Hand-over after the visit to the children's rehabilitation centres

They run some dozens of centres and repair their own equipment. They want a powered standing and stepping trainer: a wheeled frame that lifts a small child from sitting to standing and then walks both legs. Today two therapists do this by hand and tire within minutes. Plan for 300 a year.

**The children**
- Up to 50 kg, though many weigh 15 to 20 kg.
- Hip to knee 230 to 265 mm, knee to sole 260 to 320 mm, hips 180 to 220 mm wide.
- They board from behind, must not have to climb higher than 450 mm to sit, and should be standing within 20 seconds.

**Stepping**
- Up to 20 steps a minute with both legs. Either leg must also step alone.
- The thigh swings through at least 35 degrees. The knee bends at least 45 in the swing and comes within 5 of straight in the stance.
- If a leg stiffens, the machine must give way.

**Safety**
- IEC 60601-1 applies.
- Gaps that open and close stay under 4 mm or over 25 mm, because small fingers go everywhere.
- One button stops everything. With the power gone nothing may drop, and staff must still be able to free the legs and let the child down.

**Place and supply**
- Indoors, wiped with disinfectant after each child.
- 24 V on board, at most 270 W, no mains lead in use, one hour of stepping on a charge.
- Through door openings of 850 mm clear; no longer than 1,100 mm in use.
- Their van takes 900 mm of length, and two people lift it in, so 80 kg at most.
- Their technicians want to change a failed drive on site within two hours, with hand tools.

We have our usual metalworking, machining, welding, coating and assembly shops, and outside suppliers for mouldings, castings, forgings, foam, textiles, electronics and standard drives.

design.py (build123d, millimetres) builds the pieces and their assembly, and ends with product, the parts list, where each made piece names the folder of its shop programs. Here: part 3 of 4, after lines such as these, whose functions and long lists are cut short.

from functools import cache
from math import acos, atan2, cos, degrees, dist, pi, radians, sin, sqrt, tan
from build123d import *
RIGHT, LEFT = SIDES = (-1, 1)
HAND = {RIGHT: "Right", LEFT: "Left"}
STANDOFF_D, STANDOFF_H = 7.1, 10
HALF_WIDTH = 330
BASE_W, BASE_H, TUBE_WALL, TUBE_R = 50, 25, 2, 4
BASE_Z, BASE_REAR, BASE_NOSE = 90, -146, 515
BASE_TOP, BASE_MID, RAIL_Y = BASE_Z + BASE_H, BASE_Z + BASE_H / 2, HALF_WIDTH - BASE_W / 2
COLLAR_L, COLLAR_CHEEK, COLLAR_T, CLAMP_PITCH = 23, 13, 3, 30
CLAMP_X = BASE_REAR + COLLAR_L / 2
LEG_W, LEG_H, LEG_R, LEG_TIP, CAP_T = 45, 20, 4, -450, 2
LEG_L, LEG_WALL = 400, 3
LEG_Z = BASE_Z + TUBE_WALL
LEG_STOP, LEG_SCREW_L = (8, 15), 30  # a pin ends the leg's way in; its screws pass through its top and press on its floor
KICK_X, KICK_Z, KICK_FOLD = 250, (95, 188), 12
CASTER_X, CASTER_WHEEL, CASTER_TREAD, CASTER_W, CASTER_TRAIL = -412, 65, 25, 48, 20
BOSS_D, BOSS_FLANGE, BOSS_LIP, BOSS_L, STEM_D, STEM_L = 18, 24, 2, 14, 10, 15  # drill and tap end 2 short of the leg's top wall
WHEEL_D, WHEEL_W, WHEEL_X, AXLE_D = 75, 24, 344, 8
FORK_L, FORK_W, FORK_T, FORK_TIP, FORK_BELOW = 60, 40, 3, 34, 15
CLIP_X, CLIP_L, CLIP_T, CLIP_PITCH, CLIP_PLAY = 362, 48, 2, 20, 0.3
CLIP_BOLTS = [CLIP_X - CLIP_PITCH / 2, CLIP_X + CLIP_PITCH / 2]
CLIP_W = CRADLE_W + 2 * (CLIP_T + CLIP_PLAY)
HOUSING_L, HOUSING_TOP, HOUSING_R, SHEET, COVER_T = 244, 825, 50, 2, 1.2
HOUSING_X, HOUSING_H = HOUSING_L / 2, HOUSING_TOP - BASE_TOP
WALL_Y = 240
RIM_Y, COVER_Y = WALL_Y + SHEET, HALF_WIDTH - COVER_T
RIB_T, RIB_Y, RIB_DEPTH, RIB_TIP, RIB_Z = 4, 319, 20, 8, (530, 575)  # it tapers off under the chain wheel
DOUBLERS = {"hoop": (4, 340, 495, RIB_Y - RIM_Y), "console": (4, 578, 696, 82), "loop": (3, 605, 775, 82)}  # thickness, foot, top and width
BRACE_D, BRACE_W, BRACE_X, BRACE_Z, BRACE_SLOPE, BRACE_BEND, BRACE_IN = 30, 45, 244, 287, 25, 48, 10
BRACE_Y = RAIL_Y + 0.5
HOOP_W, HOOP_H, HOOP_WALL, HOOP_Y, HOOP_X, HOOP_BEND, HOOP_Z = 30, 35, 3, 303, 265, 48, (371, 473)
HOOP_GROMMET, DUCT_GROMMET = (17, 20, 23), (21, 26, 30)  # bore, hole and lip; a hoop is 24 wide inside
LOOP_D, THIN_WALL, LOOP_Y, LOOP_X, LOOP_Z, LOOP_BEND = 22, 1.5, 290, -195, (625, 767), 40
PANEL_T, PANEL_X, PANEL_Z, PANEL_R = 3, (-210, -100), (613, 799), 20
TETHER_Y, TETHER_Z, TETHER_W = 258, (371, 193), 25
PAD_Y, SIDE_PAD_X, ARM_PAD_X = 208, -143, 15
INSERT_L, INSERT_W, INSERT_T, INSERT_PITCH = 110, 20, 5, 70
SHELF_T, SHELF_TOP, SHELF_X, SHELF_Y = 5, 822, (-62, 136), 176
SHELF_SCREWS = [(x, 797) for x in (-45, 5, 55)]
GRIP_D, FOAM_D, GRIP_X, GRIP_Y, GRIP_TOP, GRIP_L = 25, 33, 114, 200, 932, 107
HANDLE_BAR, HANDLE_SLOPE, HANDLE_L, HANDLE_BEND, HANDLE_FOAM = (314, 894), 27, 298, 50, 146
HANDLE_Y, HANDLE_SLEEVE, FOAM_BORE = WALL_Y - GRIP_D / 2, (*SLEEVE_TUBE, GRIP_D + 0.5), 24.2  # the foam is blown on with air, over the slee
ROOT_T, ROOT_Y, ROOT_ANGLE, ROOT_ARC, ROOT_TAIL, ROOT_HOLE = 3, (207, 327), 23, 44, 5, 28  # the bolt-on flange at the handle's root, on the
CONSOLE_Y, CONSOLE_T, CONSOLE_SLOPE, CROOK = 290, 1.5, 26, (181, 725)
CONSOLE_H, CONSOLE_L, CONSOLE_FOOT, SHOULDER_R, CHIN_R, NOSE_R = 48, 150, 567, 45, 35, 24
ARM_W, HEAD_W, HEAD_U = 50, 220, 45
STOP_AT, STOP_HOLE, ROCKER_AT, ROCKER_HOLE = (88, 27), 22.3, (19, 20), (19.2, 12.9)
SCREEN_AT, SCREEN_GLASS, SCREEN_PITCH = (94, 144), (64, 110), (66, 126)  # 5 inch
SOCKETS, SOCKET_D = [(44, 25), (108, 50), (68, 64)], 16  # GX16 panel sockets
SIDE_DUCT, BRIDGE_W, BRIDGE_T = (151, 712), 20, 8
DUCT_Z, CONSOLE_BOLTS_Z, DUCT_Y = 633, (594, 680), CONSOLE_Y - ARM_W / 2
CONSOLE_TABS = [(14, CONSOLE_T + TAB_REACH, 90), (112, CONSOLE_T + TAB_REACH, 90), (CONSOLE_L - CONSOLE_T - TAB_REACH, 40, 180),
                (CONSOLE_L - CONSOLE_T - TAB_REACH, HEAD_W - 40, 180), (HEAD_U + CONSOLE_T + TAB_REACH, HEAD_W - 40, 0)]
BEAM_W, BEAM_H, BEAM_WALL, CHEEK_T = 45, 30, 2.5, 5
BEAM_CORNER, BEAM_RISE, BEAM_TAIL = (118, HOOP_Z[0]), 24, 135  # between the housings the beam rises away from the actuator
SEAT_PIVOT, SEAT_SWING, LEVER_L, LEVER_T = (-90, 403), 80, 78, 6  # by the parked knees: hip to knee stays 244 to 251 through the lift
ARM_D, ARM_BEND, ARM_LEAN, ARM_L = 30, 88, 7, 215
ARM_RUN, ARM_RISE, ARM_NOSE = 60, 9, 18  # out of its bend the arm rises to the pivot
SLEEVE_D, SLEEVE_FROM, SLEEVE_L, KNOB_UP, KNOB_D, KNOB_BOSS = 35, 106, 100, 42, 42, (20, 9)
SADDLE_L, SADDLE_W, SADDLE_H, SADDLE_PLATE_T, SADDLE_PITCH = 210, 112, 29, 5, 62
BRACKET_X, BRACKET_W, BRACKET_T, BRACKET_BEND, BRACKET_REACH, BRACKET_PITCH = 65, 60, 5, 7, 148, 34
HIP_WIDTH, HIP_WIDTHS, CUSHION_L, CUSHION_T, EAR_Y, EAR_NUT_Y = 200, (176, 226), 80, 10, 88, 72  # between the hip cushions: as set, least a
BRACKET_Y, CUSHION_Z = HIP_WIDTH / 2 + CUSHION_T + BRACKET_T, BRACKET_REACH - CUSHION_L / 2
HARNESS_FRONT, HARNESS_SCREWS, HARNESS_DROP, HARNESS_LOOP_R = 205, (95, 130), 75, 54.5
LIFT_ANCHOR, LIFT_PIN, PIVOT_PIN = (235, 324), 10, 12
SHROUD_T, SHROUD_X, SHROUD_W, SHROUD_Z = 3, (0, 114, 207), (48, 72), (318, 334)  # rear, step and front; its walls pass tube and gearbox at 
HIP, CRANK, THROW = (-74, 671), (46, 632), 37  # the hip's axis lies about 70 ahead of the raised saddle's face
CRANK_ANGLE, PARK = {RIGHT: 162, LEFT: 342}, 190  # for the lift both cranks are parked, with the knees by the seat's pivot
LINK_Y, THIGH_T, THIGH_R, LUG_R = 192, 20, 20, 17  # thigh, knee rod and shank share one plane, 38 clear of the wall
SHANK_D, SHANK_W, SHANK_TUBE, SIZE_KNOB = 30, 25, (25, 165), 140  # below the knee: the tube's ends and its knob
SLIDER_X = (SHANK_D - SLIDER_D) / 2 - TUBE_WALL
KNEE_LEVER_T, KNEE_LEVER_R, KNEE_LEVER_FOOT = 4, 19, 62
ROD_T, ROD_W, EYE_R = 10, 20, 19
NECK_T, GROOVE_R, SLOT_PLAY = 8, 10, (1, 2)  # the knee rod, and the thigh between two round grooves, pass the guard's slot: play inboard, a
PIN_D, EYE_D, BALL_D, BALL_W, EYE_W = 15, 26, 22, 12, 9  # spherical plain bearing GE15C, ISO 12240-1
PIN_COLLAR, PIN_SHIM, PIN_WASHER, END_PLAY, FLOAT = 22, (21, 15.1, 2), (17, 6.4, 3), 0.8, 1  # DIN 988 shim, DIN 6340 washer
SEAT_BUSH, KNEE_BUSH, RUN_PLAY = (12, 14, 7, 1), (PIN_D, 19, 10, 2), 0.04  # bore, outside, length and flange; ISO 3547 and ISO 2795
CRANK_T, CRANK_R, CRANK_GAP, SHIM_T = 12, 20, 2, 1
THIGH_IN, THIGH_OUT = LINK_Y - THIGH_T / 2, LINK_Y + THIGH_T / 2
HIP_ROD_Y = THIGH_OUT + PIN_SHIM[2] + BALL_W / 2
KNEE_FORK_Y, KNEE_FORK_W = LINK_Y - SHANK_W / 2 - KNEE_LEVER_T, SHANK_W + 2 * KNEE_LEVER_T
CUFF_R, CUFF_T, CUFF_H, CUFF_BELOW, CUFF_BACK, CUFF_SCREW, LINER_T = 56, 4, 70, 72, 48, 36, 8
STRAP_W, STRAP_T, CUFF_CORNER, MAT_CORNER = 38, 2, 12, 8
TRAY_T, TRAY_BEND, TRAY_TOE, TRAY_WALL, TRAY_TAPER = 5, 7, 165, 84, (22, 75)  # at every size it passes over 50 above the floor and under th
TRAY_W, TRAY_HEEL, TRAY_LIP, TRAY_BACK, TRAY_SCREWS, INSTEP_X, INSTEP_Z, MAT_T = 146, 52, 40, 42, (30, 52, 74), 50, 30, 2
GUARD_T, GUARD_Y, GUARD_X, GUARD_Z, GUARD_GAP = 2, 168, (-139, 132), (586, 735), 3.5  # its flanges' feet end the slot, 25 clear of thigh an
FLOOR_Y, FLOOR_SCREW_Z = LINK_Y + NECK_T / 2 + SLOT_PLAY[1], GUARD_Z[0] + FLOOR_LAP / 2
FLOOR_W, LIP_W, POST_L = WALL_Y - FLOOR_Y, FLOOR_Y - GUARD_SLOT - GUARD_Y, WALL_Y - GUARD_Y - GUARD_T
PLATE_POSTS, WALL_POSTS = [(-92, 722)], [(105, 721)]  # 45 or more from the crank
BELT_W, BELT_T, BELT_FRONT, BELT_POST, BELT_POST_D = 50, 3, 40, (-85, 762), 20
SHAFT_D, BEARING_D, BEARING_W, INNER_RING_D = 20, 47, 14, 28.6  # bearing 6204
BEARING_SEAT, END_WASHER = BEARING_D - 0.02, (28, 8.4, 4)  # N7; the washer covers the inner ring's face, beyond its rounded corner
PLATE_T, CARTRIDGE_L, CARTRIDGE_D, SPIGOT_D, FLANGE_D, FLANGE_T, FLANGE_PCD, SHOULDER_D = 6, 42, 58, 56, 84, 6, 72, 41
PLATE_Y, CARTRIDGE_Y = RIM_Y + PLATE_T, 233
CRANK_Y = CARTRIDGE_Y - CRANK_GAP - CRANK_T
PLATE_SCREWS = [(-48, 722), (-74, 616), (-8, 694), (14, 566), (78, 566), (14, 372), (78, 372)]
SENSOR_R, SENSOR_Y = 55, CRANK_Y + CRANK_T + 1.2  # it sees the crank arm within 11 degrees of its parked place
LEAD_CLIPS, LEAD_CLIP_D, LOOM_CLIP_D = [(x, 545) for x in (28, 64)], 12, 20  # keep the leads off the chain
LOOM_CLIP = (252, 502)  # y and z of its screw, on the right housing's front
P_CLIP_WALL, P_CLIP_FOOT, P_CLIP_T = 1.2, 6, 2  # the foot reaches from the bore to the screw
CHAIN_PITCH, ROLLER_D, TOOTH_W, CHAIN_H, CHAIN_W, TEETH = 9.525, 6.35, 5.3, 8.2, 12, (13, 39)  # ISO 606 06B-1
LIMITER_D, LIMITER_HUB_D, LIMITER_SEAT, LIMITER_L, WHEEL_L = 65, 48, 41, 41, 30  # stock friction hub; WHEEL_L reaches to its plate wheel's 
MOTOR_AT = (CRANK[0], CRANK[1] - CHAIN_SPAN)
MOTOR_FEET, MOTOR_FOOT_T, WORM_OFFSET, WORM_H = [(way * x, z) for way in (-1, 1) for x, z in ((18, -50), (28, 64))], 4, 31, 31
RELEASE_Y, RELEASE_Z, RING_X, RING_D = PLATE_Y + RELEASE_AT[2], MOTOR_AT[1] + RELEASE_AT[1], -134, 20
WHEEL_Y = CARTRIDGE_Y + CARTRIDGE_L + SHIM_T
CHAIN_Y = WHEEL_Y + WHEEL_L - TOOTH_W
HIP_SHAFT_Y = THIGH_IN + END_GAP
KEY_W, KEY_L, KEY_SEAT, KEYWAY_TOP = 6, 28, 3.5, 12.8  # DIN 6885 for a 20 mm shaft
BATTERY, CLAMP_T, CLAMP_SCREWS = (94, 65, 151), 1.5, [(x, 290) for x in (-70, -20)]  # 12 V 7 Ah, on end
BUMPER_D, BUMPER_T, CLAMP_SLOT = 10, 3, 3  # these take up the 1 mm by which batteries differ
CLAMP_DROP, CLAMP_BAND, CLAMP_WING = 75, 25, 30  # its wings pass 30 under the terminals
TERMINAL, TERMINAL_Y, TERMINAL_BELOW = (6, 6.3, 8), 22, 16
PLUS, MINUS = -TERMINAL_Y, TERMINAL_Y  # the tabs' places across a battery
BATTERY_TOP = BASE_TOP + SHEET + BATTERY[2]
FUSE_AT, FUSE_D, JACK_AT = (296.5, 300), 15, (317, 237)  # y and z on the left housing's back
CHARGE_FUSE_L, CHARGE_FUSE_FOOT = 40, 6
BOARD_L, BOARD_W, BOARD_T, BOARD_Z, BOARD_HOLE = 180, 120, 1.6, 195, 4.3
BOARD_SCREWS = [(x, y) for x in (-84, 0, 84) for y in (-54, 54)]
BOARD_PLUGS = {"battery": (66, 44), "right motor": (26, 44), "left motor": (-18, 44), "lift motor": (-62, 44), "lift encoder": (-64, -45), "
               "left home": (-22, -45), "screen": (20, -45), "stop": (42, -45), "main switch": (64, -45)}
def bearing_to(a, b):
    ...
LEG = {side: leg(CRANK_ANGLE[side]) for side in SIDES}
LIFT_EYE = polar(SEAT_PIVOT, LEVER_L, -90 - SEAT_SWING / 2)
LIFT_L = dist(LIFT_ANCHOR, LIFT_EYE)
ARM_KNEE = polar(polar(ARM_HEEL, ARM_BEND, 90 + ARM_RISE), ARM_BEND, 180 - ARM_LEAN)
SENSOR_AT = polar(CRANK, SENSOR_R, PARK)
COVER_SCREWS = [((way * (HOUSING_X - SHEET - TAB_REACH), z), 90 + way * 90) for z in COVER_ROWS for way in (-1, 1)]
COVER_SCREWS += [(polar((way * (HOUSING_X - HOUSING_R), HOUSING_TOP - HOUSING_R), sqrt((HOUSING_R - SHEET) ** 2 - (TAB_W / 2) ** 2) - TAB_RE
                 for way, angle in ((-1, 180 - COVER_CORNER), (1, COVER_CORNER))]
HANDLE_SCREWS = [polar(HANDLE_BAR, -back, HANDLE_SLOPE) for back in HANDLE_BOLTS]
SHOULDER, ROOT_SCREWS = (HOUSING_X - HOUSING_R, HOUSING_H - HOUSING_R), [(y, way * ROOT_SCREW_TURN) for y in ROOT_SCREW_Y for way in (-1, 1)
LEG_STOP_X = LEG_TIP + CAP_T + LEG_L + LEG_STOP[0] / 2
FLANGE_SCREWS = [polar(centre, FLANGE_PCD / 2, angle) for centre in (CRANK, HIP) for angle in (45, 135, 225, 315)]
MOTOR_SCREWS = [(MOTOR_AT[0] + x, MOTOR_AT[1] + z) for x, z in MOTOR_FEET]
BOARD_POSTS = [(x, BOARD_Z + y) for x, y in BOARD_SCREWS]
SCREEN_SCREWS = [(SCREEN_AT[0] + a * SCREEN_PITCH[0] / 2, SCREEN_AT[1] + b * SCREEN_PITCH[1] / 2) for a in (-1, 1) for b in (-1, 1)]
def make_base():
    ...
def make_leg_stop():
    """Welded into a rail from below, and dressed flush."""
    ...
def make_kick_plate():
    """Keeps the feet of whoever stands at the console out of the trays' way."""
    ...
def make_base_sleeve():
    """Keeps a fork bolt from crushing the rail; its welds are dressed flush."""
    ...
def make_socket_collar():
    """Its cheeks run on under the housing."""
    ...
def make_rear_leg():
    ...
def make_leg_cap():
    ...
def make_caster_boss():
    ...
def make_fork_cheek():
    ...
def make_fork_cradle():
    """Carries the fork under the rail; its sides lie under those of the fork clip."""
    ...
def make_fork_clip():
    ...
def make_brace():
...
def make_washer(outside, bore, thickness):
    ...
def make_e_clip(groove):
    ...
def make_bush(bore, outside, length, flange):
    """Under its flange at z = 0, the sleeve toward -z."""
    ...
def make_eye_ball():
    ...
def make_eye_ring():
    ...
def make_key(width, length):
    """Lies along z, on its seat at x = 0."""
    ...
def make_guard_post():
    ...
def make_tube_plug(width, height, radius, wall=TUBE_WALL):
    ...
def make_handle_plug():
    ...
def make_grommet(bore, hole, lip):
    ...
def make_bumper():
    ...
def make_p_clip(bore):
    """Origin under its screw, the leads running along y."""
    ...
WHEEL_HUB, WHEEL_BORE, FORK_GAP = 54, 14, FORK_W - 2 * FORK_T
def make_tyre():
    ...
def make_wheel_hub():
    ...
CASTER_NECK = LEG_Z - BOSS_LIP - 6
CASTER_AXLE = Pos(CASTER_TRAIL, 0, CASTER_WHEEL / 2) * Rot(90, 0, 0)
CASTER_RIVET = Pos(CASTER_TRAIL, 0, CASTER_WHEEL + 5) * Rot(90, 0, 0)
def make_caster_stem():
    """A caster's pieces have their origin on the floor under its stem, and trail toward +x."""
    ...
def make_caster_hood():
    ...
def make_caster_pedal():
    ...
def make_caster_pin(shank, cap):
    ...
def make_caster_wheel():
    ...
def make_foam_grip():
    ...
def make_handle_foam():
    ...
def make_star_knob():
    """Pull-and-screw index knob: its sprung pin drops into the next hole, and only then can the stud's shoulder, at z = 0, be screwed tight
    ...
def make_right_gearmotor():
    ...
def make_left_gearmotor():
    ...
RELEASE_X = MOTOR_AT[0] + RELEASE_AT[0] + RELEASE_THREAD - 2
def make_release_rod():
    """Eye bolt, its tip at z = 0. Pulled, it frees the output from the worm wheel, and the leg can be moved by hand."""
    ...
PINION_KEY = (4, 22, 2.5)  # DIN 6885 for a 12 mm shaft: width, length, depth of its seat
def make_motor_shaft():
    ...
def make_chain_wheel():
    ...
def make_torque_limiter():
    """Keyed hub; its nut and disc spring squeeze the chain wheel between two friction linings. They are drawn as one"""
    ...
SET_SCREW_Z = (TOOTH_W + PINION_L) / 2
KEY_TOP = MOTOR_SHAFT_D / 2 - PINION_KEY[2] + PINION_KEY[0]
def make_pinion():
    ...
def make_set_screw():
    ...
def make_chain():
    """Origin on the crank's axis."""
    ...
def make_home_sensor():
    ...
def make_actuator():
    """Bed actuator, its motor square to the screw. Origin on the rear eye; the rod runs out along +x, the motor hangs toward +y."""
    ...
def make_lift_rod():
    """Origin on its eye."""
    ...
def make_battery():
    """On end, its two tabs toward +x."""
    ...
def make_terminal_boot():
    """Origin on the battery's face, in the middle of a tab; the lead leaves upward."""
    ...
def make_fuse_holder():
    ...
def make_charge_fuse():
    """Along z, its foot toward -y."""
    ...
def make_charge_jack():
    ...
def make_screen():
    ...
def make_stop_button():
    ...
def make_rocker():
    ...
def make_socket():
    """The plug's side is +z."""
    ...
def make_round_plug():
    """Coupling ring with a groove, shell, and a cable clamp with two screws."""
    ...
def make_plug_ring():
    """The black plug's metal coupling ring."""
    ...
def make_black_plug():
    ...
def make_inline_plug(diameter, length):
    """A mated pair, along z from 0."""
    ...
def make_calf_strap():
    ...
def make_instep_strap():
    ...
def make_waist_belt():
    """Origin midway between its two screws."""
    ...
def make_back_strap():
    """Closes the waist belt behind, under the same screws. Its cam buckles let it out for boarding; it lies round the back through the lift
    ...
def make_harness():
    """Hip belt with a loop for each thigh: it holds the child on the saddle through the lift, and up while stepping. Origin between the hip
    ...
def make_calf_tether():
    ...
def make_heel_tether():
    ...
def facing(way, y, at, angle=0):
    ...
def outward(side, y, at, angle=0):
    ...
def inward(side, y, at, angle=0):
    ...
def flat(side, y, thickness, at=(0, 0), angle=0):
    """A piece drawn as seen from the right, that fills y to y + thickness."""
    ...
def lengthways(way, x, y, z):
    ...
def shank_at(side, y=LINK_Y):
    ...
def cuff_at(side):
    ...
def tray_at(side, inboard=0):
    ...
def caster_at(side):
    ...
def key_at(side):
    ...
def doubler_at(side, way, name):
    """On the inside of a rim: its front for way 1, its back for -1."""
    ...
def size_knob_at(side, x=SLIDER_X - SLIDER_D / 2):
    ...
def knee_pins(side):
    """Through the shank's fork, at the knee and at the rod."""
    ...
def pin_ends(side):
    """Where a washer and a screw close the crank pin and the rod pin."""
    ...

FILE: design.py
def shaft_ends(side):
    """The same for the crankshaft, and for both ends of the hip shaft."""
    return [outward(side, WHEEL_Y + LIMITER_L, CRANK), outward(side, CARTRIDGE_Y + CARTRIDGE_L, HIP), inward(side, THIGH_IN, HIP)]


def pin_spacers(side):
    """Between the rods on the crank pin, then on each side of the knee rod in the fork."""
    return [place(side, LINK_Y + way * BALL_W / 2, LEG[side][pin]) for place, way, pin in ((outward, 1, "pin"), (outward, 1, "lever"), (inward, -1, "lever"))]


def handle_root(side):
    radial = Vector(cos(radians(ROOT_ANGLE)), 0, sin(radians(ROOT_ANGLE)))
    return Plane((SHOULDER[0], side * HANDLE_Y, BASE_TOP + SHOULDER[1]), Vector(0, side, 0).cross(radial), radial).location


def floor_ends(side, way, inset):
    """On the screws' axes in a guard's rear and front, so far inside it; z points out of the guard for way 1, and into it for -1."""
    return [lengthways(way * end, x - end * inset, side * (WALL_Y - FLOOR_W / 2), FLOOR_SCREW_Z) for end, x in zip((-1, 1), GUARD_X)]


def bracket_at(side):
    return SADDLE * Pos(BRACKET_X, 0, 0) * Rot(0, 0, 90 + 90 * side)


def on_bracket(side, y, z):
    """A place whose z points outboard."""
    return bracket_at(side) * Pos(0, y, z) * Rot(-90, 0, 0)


def strap_screws(side, out):
    """Both ends of the calf strap, then of the instep strap."""
    return [place * Pos(0, way * (half + STRAP_T + out), 0) * Rot(-90 * way, 0, 0)
            for place, half in ((cuff_at(side) * Pos(-CUFF_SCREW, 0, 0), CUFF_R), (tray_at(side, TRAY_W / 2) * Pos(INSTEP_X, 0, INSTEP_Z), TRAY_W / 2)) for way in (-1, 1)]


def rod_eyes(side):
    """Hip rod at crank and thigh, knee rod at crank and shank."""
    return [outward(side, y, LEG[side][pin]) for y, pin in ((HIP_ROD_Y, "pin"), (HIP_ROD_Y, "lug"), (LINK_Y, "pin"), (LINK_Y, "lever"))]


def pads(side):
    return [Pos(SIDE_PAD_X, side * PAD_Y, PANEL_Z[1]), Pos(ARM_PAD_X, side * PAD_Y, SHELF_TOP)]


def bearings(side):
    return [outward(side, y, centre) for centre in (CRANK, HIP) for y in (CARTRIDGE_Y, CARTRIDGE_Y + CARTRIDGE_L - BEARING_W)]


def xyz(place):
    return [round(v, 3) for v in place.position]


def axis_of(place, local=(0, 0, 1)):
    return [round(v, 6) for v in (place * Pos(*local)).position - place.position]


FLIP = Rot(180, 0, 0)
HANDLE = Pos(HANDLE_BAR[0], 0, HANDLE_BAR[1]) * Rot(0, -HANDLE_SLOPE, 0)
ARM = Pos(SEAT_PIVOT[0] + ARM_KNEE[0], 0, SEAT_PIVOT[1] + ARM_KNEE[1]) * Rot(0, ARM_LEAN - 90, 0) * FLIP  # x up the arm, z toward the child
SADDLE = ARM * Pos(SADDLE_L / 2 + 4, 0, SLEEVE_D / 2)
KNOB = ARM * Pos(SLEEVE_FROM + KNOB_UP, 0, -ARM_D / 2) * FLIP
BEAM, ARM_FOOT = facing(-1, 0, BEAM_CORNER), facing(-1, 0, SEAT_PIVOT, ARM_RISE)
LIFT = facing(-1, 0, LIFT_ANCHOR, bearing_to(LIFT_ANCHOR, LIFT_EYE))

BOARD = outward(RIGHT, WALL_Y + STANDOFF_H, (0, BOARD_Z))
SOCKET_PLACES = [CONSOLE * Pos(u, v, -CONSOLE_T) * FLIP for u, v in SOCKETS]
CHARGE_FUSE = lengthways(1, -60, RIM_Y + BATTERY[1] + BUMPER_T + CLAMP_T + CHARGE_FUSE_FOOT, JACK_AT[1])
BUMPERS = [place for way in (-1, 1) for place in (lengthways(way, way * (BATTERY[0] + BUMPER_T), RIM_Y + BATTERY[1] - CLAMP_WING / 2, BATTERY_TOP - CLAMP_DROP + CLAMP_BAND / 2),
                                                  outward(LEFT, RIM_Y + BATTERY[1] + BUMPER_T, (way * BATTERY[0] / 2, BATTERY_TOP - 40)))]
CLEVIS_AT = {"pivot": SEAT_PIVOT, "anchor": LIFT_ANCHOR, "eye": LIFT_EYE}
CLEVIS = {name: facing(1, -CLEVIS_PINS[name][1] / 2, at, -90) for name, at in CLEVIS_AT.items()}
BATTERIES = [Pos(way * BATTERY[0] / 2, RIM_Y + BATTERY[1] / 2, BASE_TOP + SHEET) * Rot(0, 0, 90 - 90 * way) for way in (-1, 1)]
LOOM = Plane((HOUSING_X - SHEET, -LOOM_CLIP[0], LOOM_CLIP[1]), (0, -1, 0), (-1, 0, 0)).location
INLINE = {"power": (Pos(183, -190, 706) * Rot(0, 155, 0), 16, 58), "encoder": (Pos(207, -208, 711) * Rot(0, 150, 0), 13, 46)}  # place, diameter, length

if __name__ == "__main__":
    assembly = Compound(children=[
        Pos(BASE_NOSE - BASE_W / 2, 0, BASE_MID) * make_base(),  # Base-1
        *[outward(s, RAIL_Y - BASE_W / 2, (x, BASE_MID)) * make_base_sleeve() for s in SIDES for x in CLIP_BOLTS],  # Base sleeve
        *[Pos(CLAMP_X, s * RAIL_Y, BASE_TOP) * make_socket_collar() for s in SIDES],  # Socket collar
        *[Pos(CLAMP_X, s * RAIL_Y + way * CLAMP_PITCH / 2, BASE_TOP + COLLAR_T) * make_weld_nut() for s in SIDES for way in (-1, 1)],  # Collar nut
        *[Pos(CLAMP_X, s * RAIL_Y + way * CLAMP_PITCH / 2, LEG_Z + LEG_WALL + LEG_SCREW_L) * make_screw(6, LEG_SCREW_L) for s in SIDES for way in (-1, 1)],  # Leg clamp screw
        *[Pos(LEG_STOP_X, s * RAIL_Y, BASE_Z) * make_leg_stop() for s in SIDES],  # Leg stop
        Pos(HOUSING_X, BASE_W / 2 - RAIL_Y, KICK_Z[0]) * make_kick_plate(),  # Kick plate-1
        *[Pos(LEG_TIP + CAP_T, s * RAIL_Y, LEG_Z + LEG_H / 2) * make_rear_leg() for s in SIDES],  # Rear leg
        *[Plane.YZ.shift_origin((0, s * RAIL_Y, LEG_Z + LEG_H / 2)).offset(LEG_TIP).location * make_leg_cap() for s in SIDES],  # Leg cap
        *[Pos(CASTER_X, s * RAIL_Y, LEG_Z - BOSS_LIP) * make_caster_boss() for s in SIDES],  # Caster boss
        *[caster_at(s) * make_caster_stem() for s in SIDES],  # Caster stem
        *[caster_at(s) * make_caster_hood() for s in SIDES],  # Caster hood
        *[caster_at(s) * make_caster_pedal() for s in SIDES],  # Caster pedal
        *[caster_at(s) * CASTER_AXLE * make_caster_pin(8, 26) for s in SIDES],  # Caster axle
        *[caster_at(s) * CASTER_RIVET * make_caster_pin(4, 9) for s in SIDES],  # Caster rivet
        *[caster_at(s) * CASTER_AXLE * make_caster_wheel() for s in SIDES],  # Caster wheel
        *[Pos(CLIP_X, s * RAIL_Y, BASE_Z) * make_fork_cradle() for s in SIDES],  # Fork cradle
        *[Pos(CLIP_X, s * RAIL_Y, BASE_Z) * make_fork_clip() for s in SIDES],  # Fork clip
        *[flat(s, y, FORK_T, (WHEEL_X, WHEEL_D / 2)) * make_fork_cheek() for s in SIDES for y in (RAIL_Y - FORK_W / 2, RAIL_Y + FORK_GAP / 2)],  # Fork cheek
        *[outward(s, RAIL_Y + CLIP_W / 2, (x, BASE_MID)) * make_screw(6, 65) for s in SIDES for x in CLIP_BOLTS],  # Fork bolt
        *[inward(s, RAIL_Y - CLIP_W / 2, (x, BASE_MID)) * make_dome_nut() for s in SIDES for x in CLIP_BOLTS],  # Fork nut
        *[outward(s, RAIL_Y, (WHEEL_X, WHEEL_D / 2)) * make_tyre() for s in SIDES],  # Tyre
        *[outward(s, RAIL_Y, (WHEEL_X, WHEEL_D / 2)) * make_wheel_hub() for s in SIDES],  # Wheel hub
        *[outward(s, RAIL_Y - FORK_GAP / 2, (WHEEL_X, WHEEL_D / 2)) * make_washer(WHEEL_BORE - 0.1, AXLE_D + 0.1, FORK_GAP) for s in SIDES],  # Wheel sleeve
        *[outward(s, RAIL_Y + FORK_W / 2, (WHEEL_X, WHEEL_D / 2)) * make_screw(AXLE_D, 50) for s in SIDES],  # Axle bolt
        *[inward(s, RAIL_Y - FORK_W / 2, (WHEEL_X, WHEEL_D / 2)) * make_nut(AXLE_D, 13, 9.2) for s in SIDES],  # Axle nut
        *[flat(s, BRACE_Y, 0, (BRACE_X, BASE_TOP)) * make_brace() for s in SIDES],  # Brace
        *[Pos(HOOP_X, 0, z) * make_hoop() for z in HOOP_Z],  # Hoop
        Pos(HOOP_X, 0, HOOP_Z[0] + HOOP_H / 2) * make_hoop_spacer(),  # Hoop spacer-1

        flat(RIGHT, WALL_Y, SHEET, (0, BASE_TOP)) * make_right_wall(),  # Right wall-1
        flat(LEFT, WALL_Y, SHEET, (0, BASE_TOP)) * make_left_wall(),  # Left wall-1
        flat(RIGHT, RIM_Y, COVER_Y - RIM_Y, (0, BASE_TOP)) * make_right_rim(),  # Right rim-1
        flat(LEFT, RIM_Y, COVER_Y - RIM_Y, (0, BASE_TOP)) * make_left_rim(),  # Left rim-1
        *[Pos(0, s * (RIM_Y + COVER_Y) / 2, BASE_TOP) * make_housing_floor() for s in SIDES],  # Housing floor
        *[doubler_at(s, 1, "hoop") * make_hoop_doubler() for s in SIDES],  # Hoop doubler
        *[flat(s, RIB_Y, RIB_T) * make_rim_rib() for s in SIDES],  # Rim rib
        *[doubler_at(s, -1, "loop") * make_loop_doubler() for s in SIDES],  # Loop doubler
        doubler_at(RIGHT, 1, "console") * make_console_doubler(),  # Console doubler-1
        *[lengthways(1, HOUSING_X - SHEET, s * HOOP_Y, z) * make_grommet(*HOOP_GROMMET) for s in SIDES for z in HOOP_Z],  # Hoop grommet
        *[inward(s, COVER_Y, at, angle) * make_screw_tab() for s in SIDES for at, angle in COVER_SCREWS],  # Cover tab
        *[outward(s, RIM_Y, at) * make_clinch_nut(6) for s in SIDES for at in SHELF_SCREWS + HANDLE_SCREWS],  # Wall nut
        *[outward(s, RIM_Y, at) * make_clinch_nut(5) for s in SIDES for at in WALL_POSTS],  # Post nut
        *[flat(s, FLOOR_Y, FLOOR_W) * make_guard_floor() for s in SIDES],  # Guard floor
        *[place * make_clinch_nut(5) for s in SIDES for place in floor_ends(s, -1, 2 * GUARD_T)],  # Floor nut
        *[flat(s, COVER_Y, COVER_T, (0, BASE_TOP)) * make_cover() for s in SIDES],  # Cover
        *[outward(s, HALF_WIDTH, at) * make_screw(4, 6) for s in SIDES for at, _ in COVER_SCREWS],  # Cover screw
        *[flat(s, LOOP_Y, 0, (LOOP_X, sum(LOOP_Z) / 2), 180) * make_side_loop() for s in SIDES],  # Side loop
        Pos(SIDE_PAD_X, -WALL_Y, PANEL_Z[1]) * make_right_panel(),  # Right panel-1
        Pos(SIDE_PAD_X, WALL_Y, PANEL_Z[1]) * make_left_panel(),  # Left panel-1
        *[Pos(-HOUSING_X, s * TETHER_Y, TETHER_Z[0]) * make_calf_tether() for s in SIDES],  # Calf tether
        *[Pos(-HOUSING_X, s * TETHER_Y, TETHER_Z[1]) * make_heel_tether() for s in SIDES],  # Heel tether
        *[lengthways(-1, -HOUSING_X - STRAP_T, s * TETHER_Y, z) * make_screw(5, 8) for s in SIDES for z in TETHER_Z],  # Tether screw
        *[lengthways(1, SHEET - HOUSING_X, s * TETHER_Y, z) * make_clinch_nut(5) for s in SIDES for z in TETHER_Z],  # Tether nut

        Pos(0, -WALL_Y, SHELF_TOP) * make_right_shelf(),  # Right shelf-1
        Pos(0, WALL_Y, SHELF_TOP) * make_left_shelf(),  # Left shelf-1
        *[inward(s, WALL_Y - SHELF_T, at) * make_screw(6, 12) for s in SIDES for at in SHELF_SCREWS],  # Shelf screw
        *[Pos(GRIP_X, s * GRIP_Y, SHELF_TOP) * make_grip_tube() for s in SIDES],  # Grip tube
        *[Pos(GRIP_X, s * GRIP_Y, GRIP_TOP - GRIP_L) * make_foam_grip() for s in SIDES],  # Foam grip
        *[place * make_pad() for s in SIDES for place in pads(s)],  # Pad
        *[place * make_pad_insert() for s in SIDES for place in pads(s)],  # Pad insert
        *[pads(s)[0] * Pos(way * INSERT_PITCH / 2, 0, -PANEL_T) * FLIP * make_screw(5, 8) for s in SIDES for way in (-1, 1)],  # Side pad screw
        *[pads(s)[1] * Pos(way * INSERT_PITCH / 2, 0, -SHELF_T) * FLIP * make_screw(5, 10) for s in SIDES for way in (-1, 1)],  # Arm pad screw
        HANDLE * make_handle(),  # Handle-1
        *[inward(s, WALL_Y, at) * make_handle_sleeve() for s in SIDES for at in HANDLE_SCREWS],  # Handle sleeve
        *[HANDLE * lengthways(-1, -HANDLE_L, s * HANDLE_Y, 0) * make_handle_plug() for s in SIDES],  # Handle plug
        HANDLE * make_handle_foam(),  # Handle foam-1
        *[inward(s, WALL_Y - HANDLE_SLEEVE[2], at) * make_screw(6, 35) for s in SIDES for at in HANDLE_SCREWS],  # Handle bolt
        *[handle_root(s) * make_handle_flange() for s in SIDES],  # Handle flange
        *[handle_root(s) * place * make_screw(4, 6) for s in SIDES for place in root_screws(HOUSING_R + ROOT_T)],  # Flange screw

        CONSOLE * make_console_wall(),  # Console wall-1
        CONSOLE * make_console_inner_wall(),  # Console inner wall-1
        CONSOLE * make_console_top(),  # Console top-1
        CONSOLE * make_console_front(),  # Console front-1
        CONSOLE * make_console_bottom(),  # Console bottom-1
        *[CONSOLE * Pos(u, v, 0) * Rot(0, 0, angle) * make_screw_tab() for u, v, angle in CONSOLE_TABS],  # Console tab
        *[CONSOLE * Pos(u, v, -CONSOLE_T) * FLIP * make_screw(4, 6) for u, v, _ in CONSOLE_TABS],  # Console screw
        *[lengthways(1, HOUSING_X + CONSOLE_T, -DUCT_Y, z) * make_console_bridge() for z in CONSOLE_BOLTS_Z],  # Console bridge
        *[lengthways(-1, HOUSING_X - SHEET - DOUBLERS["console"][0], -DUCT_Y, z) * make_screw(6, 16) for z in CONSOLE_BOLTS_Z],  # Console bolt
        *[place * make_grommet(*DUCT_GROMMET) for place in [lengthways(1, x - SHEET, -DUCT_Y, DUCT_Z) for x in (HOUSING_X, CROOK[0])] + [outward(RIGHT, CONSOLE_Y - ARM_W, SIDE_DUCT)]],  # Grommet
        CONSOLE * Pos(*SCREEN_AT, CONSOLE_H - CONSOLE_T) * make_screen(),  # Screen-1
        *[CONSOLE * Pos(u, v, CONSOLE_H) * make_screw(3, 6) for u, v in SCREEN_SCREWS],  # Screen screw
        CONSOLE * Pos(*STOP_AT, CONSOLE_H) * make_stop_button(),  # Stop button-1
        CONSOLE * Pos(*STOP_AT, CONSOLE_H - CONSOLE_T) * FLIP * make_nut(22, 26, 4),  # Stop button nut-1
        CONSOLE * Pos(*ROCKER_AT, CONSOLE_H) * make_rocker(),  # Main switch-1
        *[place * make_socket() for place in SOCKET_PLACES],  # Socket
        *[CONSOLE * Pos(u, v, 0) * make_nut(SOCKET_D, 19, 3) for u, v in SOCKETS],  # Socket nut
        *[place * make_round_plug() for place in SOCKET_PLACES[:2]],  # Round plug
        SOCKET_PLACES[2] * make_black_plug(),  # Black plug-1
        SOCKET_PLACES[2] * make_plug_ring(),  # Plug ring-1
        INLINE["power"][0] * make_inline_plug(*INLINE["power"][1:]),  # Lift power plug-1
        INLINE["encoder"][0] * make_inline_plug(*INLINE["encoder"][1:]),  # Lift encoder plug-1

        BEAM * make_beam(),  # Beam-1
        BEAM * Rot(0, 0, -BEAM_RISE) * lengthways(-1, -BEAM_TAIL, 0, 0) * make_tube_plug(BEAM_W, BEAM_H, TUBE_R, BEAM_WALL),  # Beam plug-1
        BEAM * make_lift_shroud(),  # Lift shroud-1
        *[BEAM * place * make_screw(4, 8) for place in under_beam(SHROUD_T)],  # Shroud screw
        *[flat(s, BEAM_W / 2, CHEEK_T, SEAT_PIVOT) * make_pivot_cheek() for s in SIDES],  # Pivot cheek
        *[flat(s, BEAM_W / 2, CHEEK_T, LIFT_ANCHOR) * make_lift_cheek() for s in SIDES],  # Lift cheek
        facing(-1, 0, SEAT_PIVOT) * make_seat_arm(),  # Seat arm-1
        *[flat(s, ARM_D / 2, LEVER_T, SEAT_PIVOT) * make_seat_lever() for s in SIDES],  # Seat lever
        *[outward(s, LEVER_SPAN / 2, SEAT_PIVOT) * make_bush(*SEAT_BUSH) for s in SIDES],  # Seat bush
        *[place * make_tube_plug(ARM_D, ARM_D, TUBE_R) for place in (ARM * lengthways(1, ARM_L, 0, 0), ARM_FOOT * lengthways(1, ARM_NOSE, 0, 0))],  # Arm plug
        CLEVIS["pivot"] * make_pivot_pin(),  # Pivot pin-1
        CLEVIS["anchor"] * make_anchor_pin(),  # Anchor pin-1
        CLEVIS["eye"] * make_eye_pin(),  # Eye pin-1
        CLEVIS["pivot"] * Pos(0, 0, CHEEK_SPAN + END_PLAY) * make_e_clip(9),  # Pivot clip-1
        *[CLEVIS[name] * Pos(0, 0, CLEVIS_PINS[name][1] + END_PLAY) * make_e_clip(8) for name in ("anchor", "eye")],  # Lift clip
        LIFT * make_actuator(),  # Actuator-1
        LIFT * Pos(LIFT_L, 0, 0) * make_lift_rod(),  # Lift rod-1
        ARM * Pos(SLEEVE_FROM, 0, 0) * make_saddle_sleeve(),  # Saddle sleeve-1
        KNOB * Pos(0, 0, (SLEEVE_D - ARM_D) / 2) * make_knob_boss(),  # Knob boss-1
        KNOB * make_star_knob(),  # Star knob-1
        SADDLE * make_saddle_plate(),  # Saddle plate-1
        SADDLE * Pos(0, 0, SADDLE_PLATE_T) * make_saddle_pad(),  # Saddle pad-1
        *[SADDLE * Pos(0, s * SADDLE_PITCH / 2, SADDLE_PLATE_T) * make_pad_insert() for s in SIDES],  # Saddle insert
        *[SADDLE * Pos(way * INSERT_PITCH / 2, s * SADDLE_PITCH / 2, 0) * FLIP * make_screw(5, 10) for s in SIDES for way in (-1, 1)],  # Saddle screw
        *[SADDLE * Pos(*at, SADDLE_PLATE_T) * make_clinch_nut(6) for at in EAR_NUTS],  # Ear nut
        *[bracket_at(s) * make_hip_bracket() for s in SIDES],  # Hip bracket
        *[SADDLE * Pos(*at, -BRACKET_T) * FLIP * make_washer(18, 6.4, 1.6) for at in EAR_NUTS],  # Bracket washer
        *[SADDLE * Pos(*at, -BRACKET_T - 1.6) * FLIP * make_screw(6, 16) for at in EAR_NUTS],  # Bracket screw
        *[on_bracket(s, BRACKET_Y - BRACKET_T - CUSHION_T, CUSHION_Z) * Rot(0, 0, 180) * make_hip_cushion() for s in SIDES],  # Hip cushion
        *[on_bracket(s, BRACKET_Y - BRACKET_T, z) * FLIP * make_clinch_nut(5) for s in SIDES for z in HARNESS_SCREWS],  # Harness nut
        bracket_at(RIGHT) * make_harness(),  # Harness-1
        *[on_bracket(s, BRACKET_Y + BELT_T, z) * make_washer(15, 5.3, 1.2) for s in SIDES for z in HARNESS_SCREWS],  # Harness washer
        *[on_bracket(s, BRACKET_Y + BELT_T + 1.2, z) * make_screw(5, 12) for s in SIDES for z in HARNESS_SCREWS],  # Harness screw

        *[flat(s, RIM_Y, PLATE_T, CRANK) * make_drive_plate() for s in SIDES],  # Drive plate
        *[inward(s, WALL_Y, at) * make_screw(6, 8) for s in SIDES for at in PLATE_SCREWS],  # Plate screw
        *[outward(s, CARTRIDGE_Y, centre) * make_cartridge() for s in SIDES for centre in (CRANK, HIP)],  # Cartridge
        *[outward(s, PLATE_Y + FLANGE_T, at) * make_screw(6, 12, "cap") for s in SIDES for at in FLANGE_SCREWS],  # Cartridge screw
        *[place * make_washer(BEARING_D, INNER_RING_D + 0.1, BEARING_W) for s in SIDES for place in bearings(s)],  # Outer ring
        *[place * make_washer(INNER_RING_D, SHAFT_D, BEARING_W) for s in SIDES for place in bearings(s)],  # Inner ring
        *[outward(s, CARTRIDGE_Y + BEARING_W, centre) * make_bearing_spacer() for s in SIDES for centre in (CRANK, HIP)],  # Bearing spacer
        outward(RIGHT, PLATE_Y, MOTOR_AT) * make_right_gearmotor(),  # Right gearmotor-1
        outward(LEFT, PLATE_Y, MOTOR_AT) * make_left_gearmotor(),  # Left gearmotor-1
        outward(RIGHT, PLATE_Y, MOTOR_AT) * make_motor_shaft(),  # Right motor shaft-1
        outward(LEFT, PLATE_Y, MOTOR_AT) * make_motor_shaft(),  # Left motor shaft-1
        *[lengthways(-1, RELEASE_X, s * RELEASE_Y, RELEASE_Z) * make_release_rod() for s in SIDES],  # Release rod
        *[outward(s, PLATE_Y + MOTOR_FOOT_T, at) * make_washer(12, 6.4, 1.6) for s in SIDES for at in MOTOR_SCREWS],  # Motor washer
        *[outward(s, PLATE_Y + MOTOR_FOOT_T + 1.6, at) * make_screw(6, 12, "cap") for s in SIDES for at in MOTOR_SCREWS],  # Motor screw
        *[outward(s, CHAIN_Y + 1 + PINION_KEY[1] / 2, MOTOR_AT) * Pos(KEY_TOP - PINION_KEY[0], 0, 0) * make_key(*PINION_KEY[:2]) for s in SIDES],  # Pinion key
        *[outward(s, CHAIN_Y, MOTOR_AT) * make_pinion() for s in SIDES],  # Pinion
        *[outward(s, CHAIN_Y + SET_SCREW_Z, MOTOR_AT) * Pos(KEY_TOP + 6, 0, 0) * Rot(0, 90, 0) * make_set_screw() for s in SIDES],  # Pinion screw
        *[flat(s, CHAIN_Y + TOOTH_W / 2, 0, CRANK) * make_chain() for s in SIDES],  # Chain
        *[outward(s, CHAIN_Y, CRANK, CRANK_ANGLE[s]) * make_chain_wheel() for s in SIDES],  # Chain wheel
        *[outward(s, WHEEL_Y, CRANK, CRANK_ANGLE[s]) * make_torque_limiter() for s in SIDES],  # Torque limiter
        *[outward(s, CRANK_Y, CRANK, CRANK_ANGLE[s]) * make_crankshaft() for s in SIDES],  # Crankshaft
        *[key_at(s) * make_key(KEY_W, KEY_L) for s in SIDES],  # Wheel key
        *[outward(s, CRANK_Y, CRANK, CRANK_ANGLE[s]) * make_crank_arm() for s in SIDES],  # Crank arm
        *[outward(s, WHEEL_Y - SHIM_T, CRANK) * make_washer(28, SHAFT_D + 0.1, SHIM_T) for s in SIDES],  # Shim
        *[place * make_washer(*END_WASHER) for s in SIDES for place in shaft_ends(s)],  # End washer
        *[place * Pos(0, 0, END_WASHER[2]) * make_screw(8, 16) for s in SIDES for place in shaft_ends(s)],  # End screw
        *[outward(s, SENSOR_Y, SENSOR_AT) * make_home_sensor() for s in SIDES],  # Home sensor
        *[outward(s, PLATE_Y, SENSOR_AT) * make_nut(8, 13, 4) for s in SIDES],  # Sensor nut
        *[outward(s, PLATE_Y, at, -90) * make_p_clip(LEAD_CLIP_D) for s in SIDES for at in LEAD_CLIPS],  # Lead clip
        *[outward(s, PLATE_Y + P_CLIP_T, at) * make_screw(4, 6) for s in SIDES for at in LEAD_CLIPS],  # Lead clip screw
        LOOM * make_p_clip(LOOM_CLIP_D),  # Loom clip-1
        LOOM * Pos(0, 0, -SHEET) * FLIP * make_screw(4, 10, "cap"),  # Loom clip screw-1
        LOOM * Pos(0, 0, P_CLIP_T) * make_nut(4, 7, 5),  # Loom clip nut-1

        *[inward(s, CRANK_Y + CRANK_T, LEG[s]["pin"]) * make_crank_pin() for s in SIDES],  # Crank pin
        *[place * make_pin_spacer() for s in SIDES for place in pin_spacers(s)],  # Pin spacer
        *[place * make_washer(*PIN_WASHER) for s in SIDES for place in pin_ends(s)],  # Pin washer
        *[place * Pos(0, 0, PIN_WASHER[2]) * make_screw(6, 16) for s in SIDES for place in pin_ends(s)],  # Pin screw

        *[flat(s, HIP_ROD_Y - ROD_T / 2, ROD_T, LEG[s]["pin"], LEG[s]["hip rod"]) * make_hip_rod() for s in SIDES],  # Hip rod
        *[flat(s, LINK_Y - NECK_T / 2, NECK_T, LEG[s]["pin"], LEG[s]["knee rod"]) * make_knee_rod() for s in SIDES],  # Knee rod
        *[place * make_eye_ring() for s in SIDES for place in rod_eyes(s)],  # Eye ring
        *[place * make_eye_ball() for s in SIDES for place in rod_eyes(s)],  # Eye ball
        *[inward(s, HIP_ROD_Y + BALL_W / 2, LEG[s]["lug"]) * make_rod_pin() for s in SIDES],  # Rod pin
        *[outward(s, THIGH_OUT, LEG[s]["lug"]) * make_washer(*PIN_SHIM) for s in SIDES],  # Pin shim
        *[flat(s, THIGH_IN, THIGH_T, HIP, LEG[s]["thigh"]) * make_thigh() for s in SIDES],  # Thigh
        *[outward(s, HIP_SHAFT_Y, HIP) * make_hip_shaft() for s in SIDES],  # Hip shaft
        *[place * make_bush(*KNEE_BUSH) for s in SIDES for place in (inward(s, THIGH_IN, LEG[s]["knee"]), outward(s, THIGH_OUT, LEG[s]["knee"]))],  # Knee bush
        *[shank_at(s) * make_shank_tube() for s in SIDES],  # Shank tube
        *[shank_at(s) * Pos(0, -SHANK_TUBE[0], 0) * Rot(-90, 0, 0) * make_tube_plug(SHANK_D, SHANK_W, TUBE_R) for s in SIDES],  # Link plug
        *[flat(s, y, KNEE_LEVER_T, LEG[s]["knee"], LEG[s]["shank"]) * make_knee_lever() for s in SIDES for y in (KNEE_FORK_Y, LINK_Y + SHANK_W / 2)],  # Knee lever
        *[place * make_knee_pin() for s in SIDES for place in knee_pins(s)],  # Knee pin
        *[place * Pos(0, 0, KNEE_FORK_W + END_PLAY) * make_e_clip(CLEVIS_PINS["knee"][2]) for s in SIDES for place in knee_pins(s)],  # Knee clip
        *[size_knob_at(s, -SHANK_D / 2) * make_knob_boss() for s in SIDES],  # Size boss
        *[size_knob_at(s) * make_star_knob() for s in SIDES],  # Size knob
        *[shank_at(s) * Pos(SLIDER_X, 0, 0) * make_shank_slider() for s in SIDES],  # Shank slider
        *[cuff_at(s) * make_knee_cuff() for s in SIDES],  # Knee cuff
        *[cuff_at(s) * make_cuff_liner() for s in SIDES],  # Cuff liner
        *[cuff_at(s) * make_calf_strap() for s in SIDES],  # Calf strap
        tray_at(RIGHT) * make_right_tray(),  # Right tray-1
        tray_at(LEFT) * make_left_tray(),  # Left tray-1
        *[tray_at(s) * Pos(0, 0, up) * Rot(-90 * s, 0, 0) * make_screw(6, 20) for s in SIDES for up in TRAY_SCREWS],  # Tray screw
        *[tray_at(s, TRAY_W / 2) * Pos((TRAY_TOE - TRAY_HEEL) / 2, 0, TRAY_T) * make_tread_mat() for s in SIDES],  # Tread mat
        *[tray_at(s, TRAY_W / 2) * Pos(INSTEP_X, 0, 0) * Rot(0, 0, 180 * (s == LEFT)) * make_instep_strap() for s in SIDES],  # Instep strap
        *[place * make_washer(12, 4.3, 1) for s in SIDES for place in strap_screws(s, 0)],  # Strap washer
        *[place * make_screw(4, 8) for s in SIDES for place in strap_screws(s, 1)],  # Strap screw
        Pos(0, -GUARD_Y, GUARD_Z[0]) * make_right_guard(),  # Right guard-1
        Pos(0, GUARD_Y, GUARD_Z[0]) * make_left_guard(),  # Left guard-1
        *[inward(s, WALL_Y, at) * make_guard_post() for s in SIDES for at in PLATE_POSTS + WALL_POSTS],  # Guard post
        *[flat(s, GUARD_Y, LIP_W) * make_guard_lip() for s in SIDES],  # Guard lip
        *[place * make_screw(5, 10) for s in SIDES for place in [inward(s, GUARD_Y, at) for at in PLATE_POSTS + WALL_POSTS] + floor_ends(s, 1, 0)],  # Guard screw
        *[inward(s, WALL_Y, BELT_POST) * make_belt_post() for s in SIDES],  # Belt post
        Pos(BELT_POST[0], 0, BELT_POST[1]) * make_waist_belt(),  # Waist belt-1
        Pos(BELT_POST[0], 0, BELT_POST[1]) * make_back_strap(),  # Back strap-1
        *[inward(s, WALL_Y - POST_L - 2 * BELT_T, BELT_POST) * make_washer(16, 8.4, 1.6) for s in SIDES],  # Belt washer
        *[place * make_screw(8, 20) for s in SIDES for place in (outward(s, PLATE_Y, BELT_POST), inward(s, WALL_Y - POST_L - 2 * BELT_T - 1.6, BELT_POST))],  # Belt screw

        *[place * make_battery() for place in BATTERIES],  # Battery
        *[place * Pos(BATTERY[0] / 2, pole, BATTERY[2] - TERMINAL_BELOW) * make_terminal_boot() for place in BATTERIES for pole in (PLUS, MINUS)],  # Terminal boot
        Pos(0, RIM_Y + BATTERY[1] / 2, BATTERY_TOP) * make_battery_pad(),  # Battery pad-1
        Pos(0, RIM_Y, BATTERY_TOP) * make_battery_clamp(),  # Battery clamp-1
        *[place * make_bumper() for place in BUMPERS],  # Battery bumper
        *[outward(LEFT, RIM_Y + CLAMP_T, at) * make_screw(5, 6) for at in CLAMP_SCREWS],  # Battery screw
        *[inward(LEFT, WALL_Y, at) * make_clinch_nut(5) for at in CLAMP_SCREWS],  # Battery nut
        lengthways(-1, -HOUSING_X, *FUSE_AT) * make_fuse_holder(),  # Fuse holder-1
        lengthways(1, SHEET - HOUSING_X, *FUSE_AT) * make_nut(FUSE_D, 19, 3),  # Fuse nut-1
        lengthways(-1, -HOUSING_X, *JACK_AT) * make_charge_jack(),  # Charge jack-1
        lengthways(1, SHEET - HOUSING_X, *JACK_AT) * make_nut(8, 13, 4),  # Jack nut-1
        CHARGE_FUSE * make_charge_fuse(),  # Charge fuse-1
        *[outward(RIGHT, WALL_Y, at) * make_washer(STANDOFF_D, 4, STANDOFF_H) for at in BOARD_POSTS],  # Board standoff
        BOARD * make_controller(),  # Controller-1
        *[BOARD * Pos(x, y, BOARD_T) * make_screw(4, 8) for x, y in BOARD_SCREWS],  # Board screw
    ])

    # Copies on one side, where there is more than one; the right side's are numbered first.
    EACH = {"Arm pad screw": 2, "Base sleeve": 2, "Bearing spacer": 2, "Belt screw": 2, "Bracket screw": 2, "Bracket washer": 2, "Cartridge screw": 8, "Cartridge": 2, "Collar nut": 2,
            "Cover screw": 6, "Cover tab": 6, "Ear nut": 2, "End screw": 3, "End washer": 3, "Eye ball": 4, "Eye ring": 4, "Flange screw": 4, "Floor nut": 2, "Fork bolt": 2, "Fork cheek": 2,
            "Fork nut": 2, "Guard post": 2, "Guard screw": 4, "Handle bolt": 2, "Handle sleeve": 2, "Harness nut": 2, "Harness screw": 2, "Harness washer": 2, "Hoop grommet": 2, "Inner ring": 4,
            "Knee bush": 2, "Knee clip": 2, "Knee lever": 2, "Knee pin": 2, "Lead clip screw": 2, "Lead clip": 2, "Leg clamp screw": 2, "Motor screw": 4, "Motor washer": 4, "Outer ring": 4,
            "Pad insert": 2, "Pad": 2, "Pin screw": 2, "Pin spacer": 3, "Pin washer": 2, "Plate screw": 7, "Saddle screw": 2, "Shelf screw": 3, "Side pad screw": 2,
            "Strap screw": 4, "Strap washer": 4, "Tether nut": 2, "Tether screw": 2, "Tray screw": 3, "Wall nut": 5}

    def on(side, *items):
        """One side's copies. "Pad 2" is its second pad, "wall" its own handed wall, and "Base-1" stands as it is."""
        names = []
        for item in items:
            name = item.rstrip("0123456789 ")
            each = EACH.get(name, 1)
            if "-" in item or item.islower():
                names.append(item if "-" in item else f"{HAND[side]} {item}-1")
            else:
                names += [f"{name}-{each * (side == LEFT) + int(i)}" for i in item[len(name):].split() or range(1, each + 1)]
        return names

    def one(side, item):
        return on(side, item)[0]

    def both(*items):
        return on(RIGHT, *items) + on(LEFT, *items)

    def numbered(name, count):
        return [f"{name}-{i + 1}" for i in range(count)]

    def joined(how, *pairs):
        return [[a, b, how] for s in SIDES for first, second in pairs for a in on(s, first) for b in on(s, second)]

    def put(names, way=None, travel=40, **more):
        return {"put": [names] if isinstance(names, str) else names, **({"from": list(way), "travel": travel} if way else {}), **more}

    def built(name, steps, way=None, travel=40, **more):
        return [{"group": name, "steps": steps}, put("@" + name, way, travel, **more)]

    def moved(place, way):
        return [round(v, 2) for v in axis_of(place, way)]

    def against(way):
        return [-v for v in way]

    def made(name, material, finish, folder=None, **more):
        return {name: {"folder": folder or name.lower().replace(" ", "_"), "material": material, "finish": finish, **more}}

    def bought(kind, *names, **more):
        return {name: {"bought": kind, **more} for name in names}

    def button_heads(size, *names):
        return bought(f"ISO7380 {size}", *names, finish=ZINC)

    def thread(male, d, pitch, start, end):
        return {"male": male, "d": d, "pitch": pitch, "from": list(start), "to": list(end)}

    def axial(male, d, pitch, z0, z1):
        return [thread(male, d, pitch, (0, 0, z0), (0, 0, z1))]

    def hinge(name, on_body, moves, at, axis=(0, -1, 0), **more):
        return {"name": name, "type": "hinge", "on": on_body, "moves": moves, "at": list(at), "axis": list(axis), **more}

    def point(side, y, at):
        return [at[0], side * y, at[1]]

    def cable(d, finish, *corners, end="frame"):
        """Straight runs between corners (x, y, z), each rounded to four diameters or to a radius of its own."""
        points = [Vector(*c[:3]) for c in corners]
        ways = [(b - a).normalized() for a, b in zip(points, points[1:])]
        turns = [tan(radians(a.get_angle(b)) / 2) for a, b in zip(ways, ways[1:])]
        reach = [0] + [(c[3] if c[3:] else 4 * d) * turn for c, turn in zip(corners[1:], turns)] + [0]
        room = [min(1, (b - a).length / (p + q + 0.5)) for a, b, p, q in zip(points, points[1:], reach, reach[1:])]
        marks = [(points[0], ways[0])]
        for i in range(1, len(points) - 1):
            back = reach[i] * min(room[i - 1], room[i])
            marks += [(points[i] - ways[i - 1] * back, ways[i - 1]), (points[i] + ways[i] * back, ways[i])]
        marks.append((points[-1], ways[-1]))
        marks = [mark for mark, following in zip(marks, marks[1:] + [None]) if not following or (following[0] - mark[0]).length > 2]
        return {"d": d, "finish": finish, "through": [[end if i == len(marks) - 1 else "frame", [round(v, 2) for v in p], [round(v, 4) for v in way]] for i, (p, way) in enumerate(marks)]}

    def out_of(place, *lengths):
        return [xyz(place * Pos(0, 0, length)) for length in lengths]

    def in_console(*corners):
        return [xyz(CONSOLE * Pos(*corner)) for corner in corners]

    def to_board(plug, x, y):
        """Down the right housing's front, then across the controller and into a plug."""
        over, z = BOARD_PLUGS[plug][0], BOARD_Z + BOARD_PLUGS[plug][1]
        return [(x, y, 322), (min(x, 99), -304, 272), (over, -304, z), (over, -WALL_Y - STANDOFF_H - BOARD_T - 10, z)]

    def through_duct(plug, across, up):
        """In from the console, and down through the loom clip."""
        x, y = 103 - up, across - LOOM_CLIP[0] - P_CLIP_FOOT - LOOM_CLIP_D / 2
        clip = HOUSING_X - SHEET - P_CLIP_WALL - LOOM_CLIP_D / 2 - 0.7 * up
        return [(x, across - DUCT_Y, DUCT_Z + up), (x, y, LOOM_CLIP[1] + 70), (clip, y, LOOM_CLIP[1] + 30), (clip, y, LOOM_CLIP[1] - 30), (x, y, LOOM_CLIP[1] - 90), *to_board(plug, x, y)]

    def through_hoop(plug, z, x):
        """From the left housing to the right, inside a hoop."""
        front, bend = HOOP_X - HOOP_Y + HOOP_RUN, HOOP_BEND - HOOP_Y + HOOP_RUN
        return [(x, HOOP_RUN, z), (front, HOOP_RUN, z, bend), (front, -HOOP_RUN, z, bend), (x, -HOOP_RUN, z), *to_board(plug, x, 12 - HOOP_RUN)]

    def through_clips(side, x, up):
        """Down to the drive plate at x, then forward under the chain, through both clips."""
        return [point(side, PLATE_Y + P_CLIP_WALL + LEAD_CLIP_D / 2, (at, LEAD_CLIPS[0][1] - P_CLIP_FOOT - LEAD_CLIP_D / 2 + up)) for at in (x, 100)]

    def from_motor(side):
        x, y, z = MOTOR_AT[0] - 146, side * (PLATE_Y + WORM_H), MOTOR_AT[1] + WORM_OFFSET
        return [(x, y, z + 22), (x, y, LEAD_CLIPS[0][1] - 14), *through_clips(side, -30, -2)]

    def from_sensor(side):
        return [point(side, SENSOR_Y + 30, SENSOR_AT), point(side, SENSOR_Y + 48, SENSOR_AT), point(side, SENSOR_Y + 40, (SENSOR_AT[0], LEAD_CLIPS[0][1] + 25)), *through_clips(side, SENSOR_AT[0], 3.7)]

    def battery_tab(number, pole, rise=0):
        return xyz(BATTERIES[number - 1] * Pos((BATTERY[0] + TERMINAL[0]) / 2, pole, BATTERY[2] - TERMINAL_BELOW + TERMINAL[2] / 2 + rise))

    def side_bodies(s):
        h = HAND[s].lower()
        return {f"{h} rear leg": on(s, "Rear leg", "Leg cap", "Caster boss", "Caster stem"),
                **{f"{h} leg screw {i}": on(s, f"Leg clamp screw {i}") for i in (1, 2)},
                f"{h} caster": on(s, "Caster hood", "Caster pedal", "Caster rivet", "Caster axle"),
                f"{h} caster wheel": on(s, "Caster wheel"),
                f"{h} front wheel": on(s, "Tyre", "Wheel hub"),
                f"{h} motor": on(s, "motor shaft", "Pinion", "Pinion key", "Pinion screw"),
                f"{h} crank": on(s, "Crankshaft", "Crank arm", "Wheel key", "Torque limiter", "Chain wheel", "Shim", "Inner ring 1 2", "Bearing spacer 1", "End washer 1",
                                 "End screw 1", "Crank pin", "Eye ball 1 3", "Pin spacer 1", "Pin washer 1", "Pin screw 1"),
                f"{h} hip rod": on(s, "Hip rod", "Eye ring 1 2"),
                f"{h} knee rod": on(s, "Knee rod", "Eye ring 3 4"),
                f"{h} thigh": on(s, "Thigh", "Hip shaft", "Knee bush", "Rod pin", "Pin shim", "Eye ball 2", "Pin washer 2", "Pin screw 2", "Inner ring 3 4", "Bearing spacer 2",
                                 "End washer 2 3", "End screw 2 3"),
                f"{h} shank": on(s, "Shank tube", "Link plug", "Knee lever", "Knee pin", "Knee clip", "Eye ball 4", "Pin spacer 2 3", "Size boss", "Size knob", "Shank slider",
                                 "Knee cuff", "Cuff liner", "Calf strap", "tray", "Tray screw", "Tread mat", "Instep strap", "Strap washer", "Strap screw")}

    def side_joints(s):
        h, pins = HAND[s].lower(), LEG[s]
        return [hinge(f"{h} crank", "frame", f"{h} crank", point(s, WALL_Y, CRANK)),
                hinge(f"{h} motor", "frame", f"{h} motor", point(s, CHAIN_Y, MOTOR_AT)),
                hinge(f"{h} hip", "frame", f"{h} thigh", point(s, WALL_Y, HIP)),  # no range of its own: the linkage swings it from 10 back to 30 forward
                hinge(f"{h} knee", f"{h} thigh", f"{h} shank", point(s, LINK_Y, pins["knee"])),  # likewise from 2 to 53 at every size, so it needs no stop
                hinge(f"{h} hip rod", f"{h} crank", f"{h} hip rod", point(s, HIP_ROD_Y, pins["pin"])),
                hinge(f"{h} knee rod", f"{h} crank", f"{h} knee rod", point(s, LINK_Y, pins["pin"])),
                *[{"name": f"{h} leg screw {i}", "type": "screw", "on": "frame", "moves": f"{h} leg screw {i}", "at": [CLAMP_X, s * RAIL_Y + way * CLAMP_PITCH / 2, BASE_TOP], "axis": [0, 0, 1],
                   "pitch": 1, "range": [0, 360 * LEG_SCREW_L], "comes_out": True} for i, way in ((1, -1), (2, 1))],
                {"name": f"{h} rear leg", "type": "slide", "on": "frame", "moves": f"{h} rear leg", "at": [CLAMP_X, s * RAIL_Y, BASE_MID], "axis": [-1, 0, 0],
                 "range": [0, LEG_TIP + LEG_L - BASE_REAR + 5], "comes_out": True, "after": {f"{h} leg screw {i}": 360 * LEG_H for i in (1, 2)},
                 "holds_by": on(s, "Leg clamp screw 1", "Rear leg")},
                hinge(f"{h} caster", f"{h} rear leg", f"{h} caster", [CASTER_X, s * RAIL_Y, CASTER_NECK], (0, 0, 1)),
                hinge(f"{h} caster wheel", f"{h} caster", f"{h} caster wheel", xyz(caster_at(s) * CASTER_AXLE), axis_of(caster_at(s) * CASTER_AXLE)),
                hinge(f"{h} front wheel", "frame", f"{h} front wheel", point(s, RAIL_Y, (WHEEL_X, WHEEL_D / 2)))]

    UP, DOWN, AHEAD, BEHIND = (0, 0, 1), (0, 0, -1), (1, 0, 0), (-1, 0, 0)
    OVER, UP_ARM, FACING = axis_of(CONSOLE), axis_of(ARM, AHEAD), axis_of(ARM)

    def housing_steps(s):
        out, into = (0, s, 0), (0, -s, 0)
        return [*built(f"{HAND[s]} housing", [
                    put(on(s, "wall")), put(on(s, "Wall nut", "Post nut"), out), put(numbered("Board standoff", 6) if s == RIGHT else numbered("Battery nut", 2), into),
                    *built(f"{HAND[s]} rim", [put(on(s, "rim")), put(on(s, "Tether nut"), AHEAD)], out, 40),
                    put(on(s, "Housing floor"), DOWN), put(on(s, "Hoop doubler", "Loop doubler") + ["Console doubler-1"] * (s == RIGHT), out, 100),
                    put(on(s, "Rim rib"), out), put(on(s, "Cover tab"), out), put(on(s, "Side loop"), BEHIND), put(on(s, "panel"), into),
                    *built(f"{HAND[s]} guard floor", [put(on(s, "Guard floor")), put(on(s, "Floor nut 1"), AHEAD), put(on(s, "Floor nut 2"), BEHIND)], into)], UP, 40),
                put(on(s, "Brace"), out, 60), *built(f"{HAND[s]} collar", [put(on(s, "Socket collar")), put(on(s, "Collar nut"), UP)], BEHIND, 50)]

    def wheel_steps(s):
        out, into = (0, s, 0), (0, -s, 0)
        return [*built(f"{HAND[s]} fork", [
                    put(on(s, "Fork cradle")), put(on(s, "Fork cheek"), DOWN), put(on(s, "Tyre", "Wheel hub", "Wheel sleeve"), DOWN, 70),
                    put(on(s, "Axle bolt"), out, 60), put(on(s, "Axle nut"), into, 20)], DOWN, 40),
                put(on(s, "Fork clip"), UP), put(on(s, "Fork bolt"), out, 75), put(on(s, "Fork nut"), into, 20),
                *built(f"{HAND[s]} rear leg", [
                    put(on(s, "Rear leg")), put(on(s, "Leg cap"), BEHIND), put(on(s, "Caster boss"), DOWN),
                    put(on(s, "Caster stem", "Caster hood", "Caster pedal", "Caster rivet", "Caster axle", "Caster wheel"), DOWN)], BEHIND, 120),
                put(on(s, "Leg clamp screw"), UP, 50)]
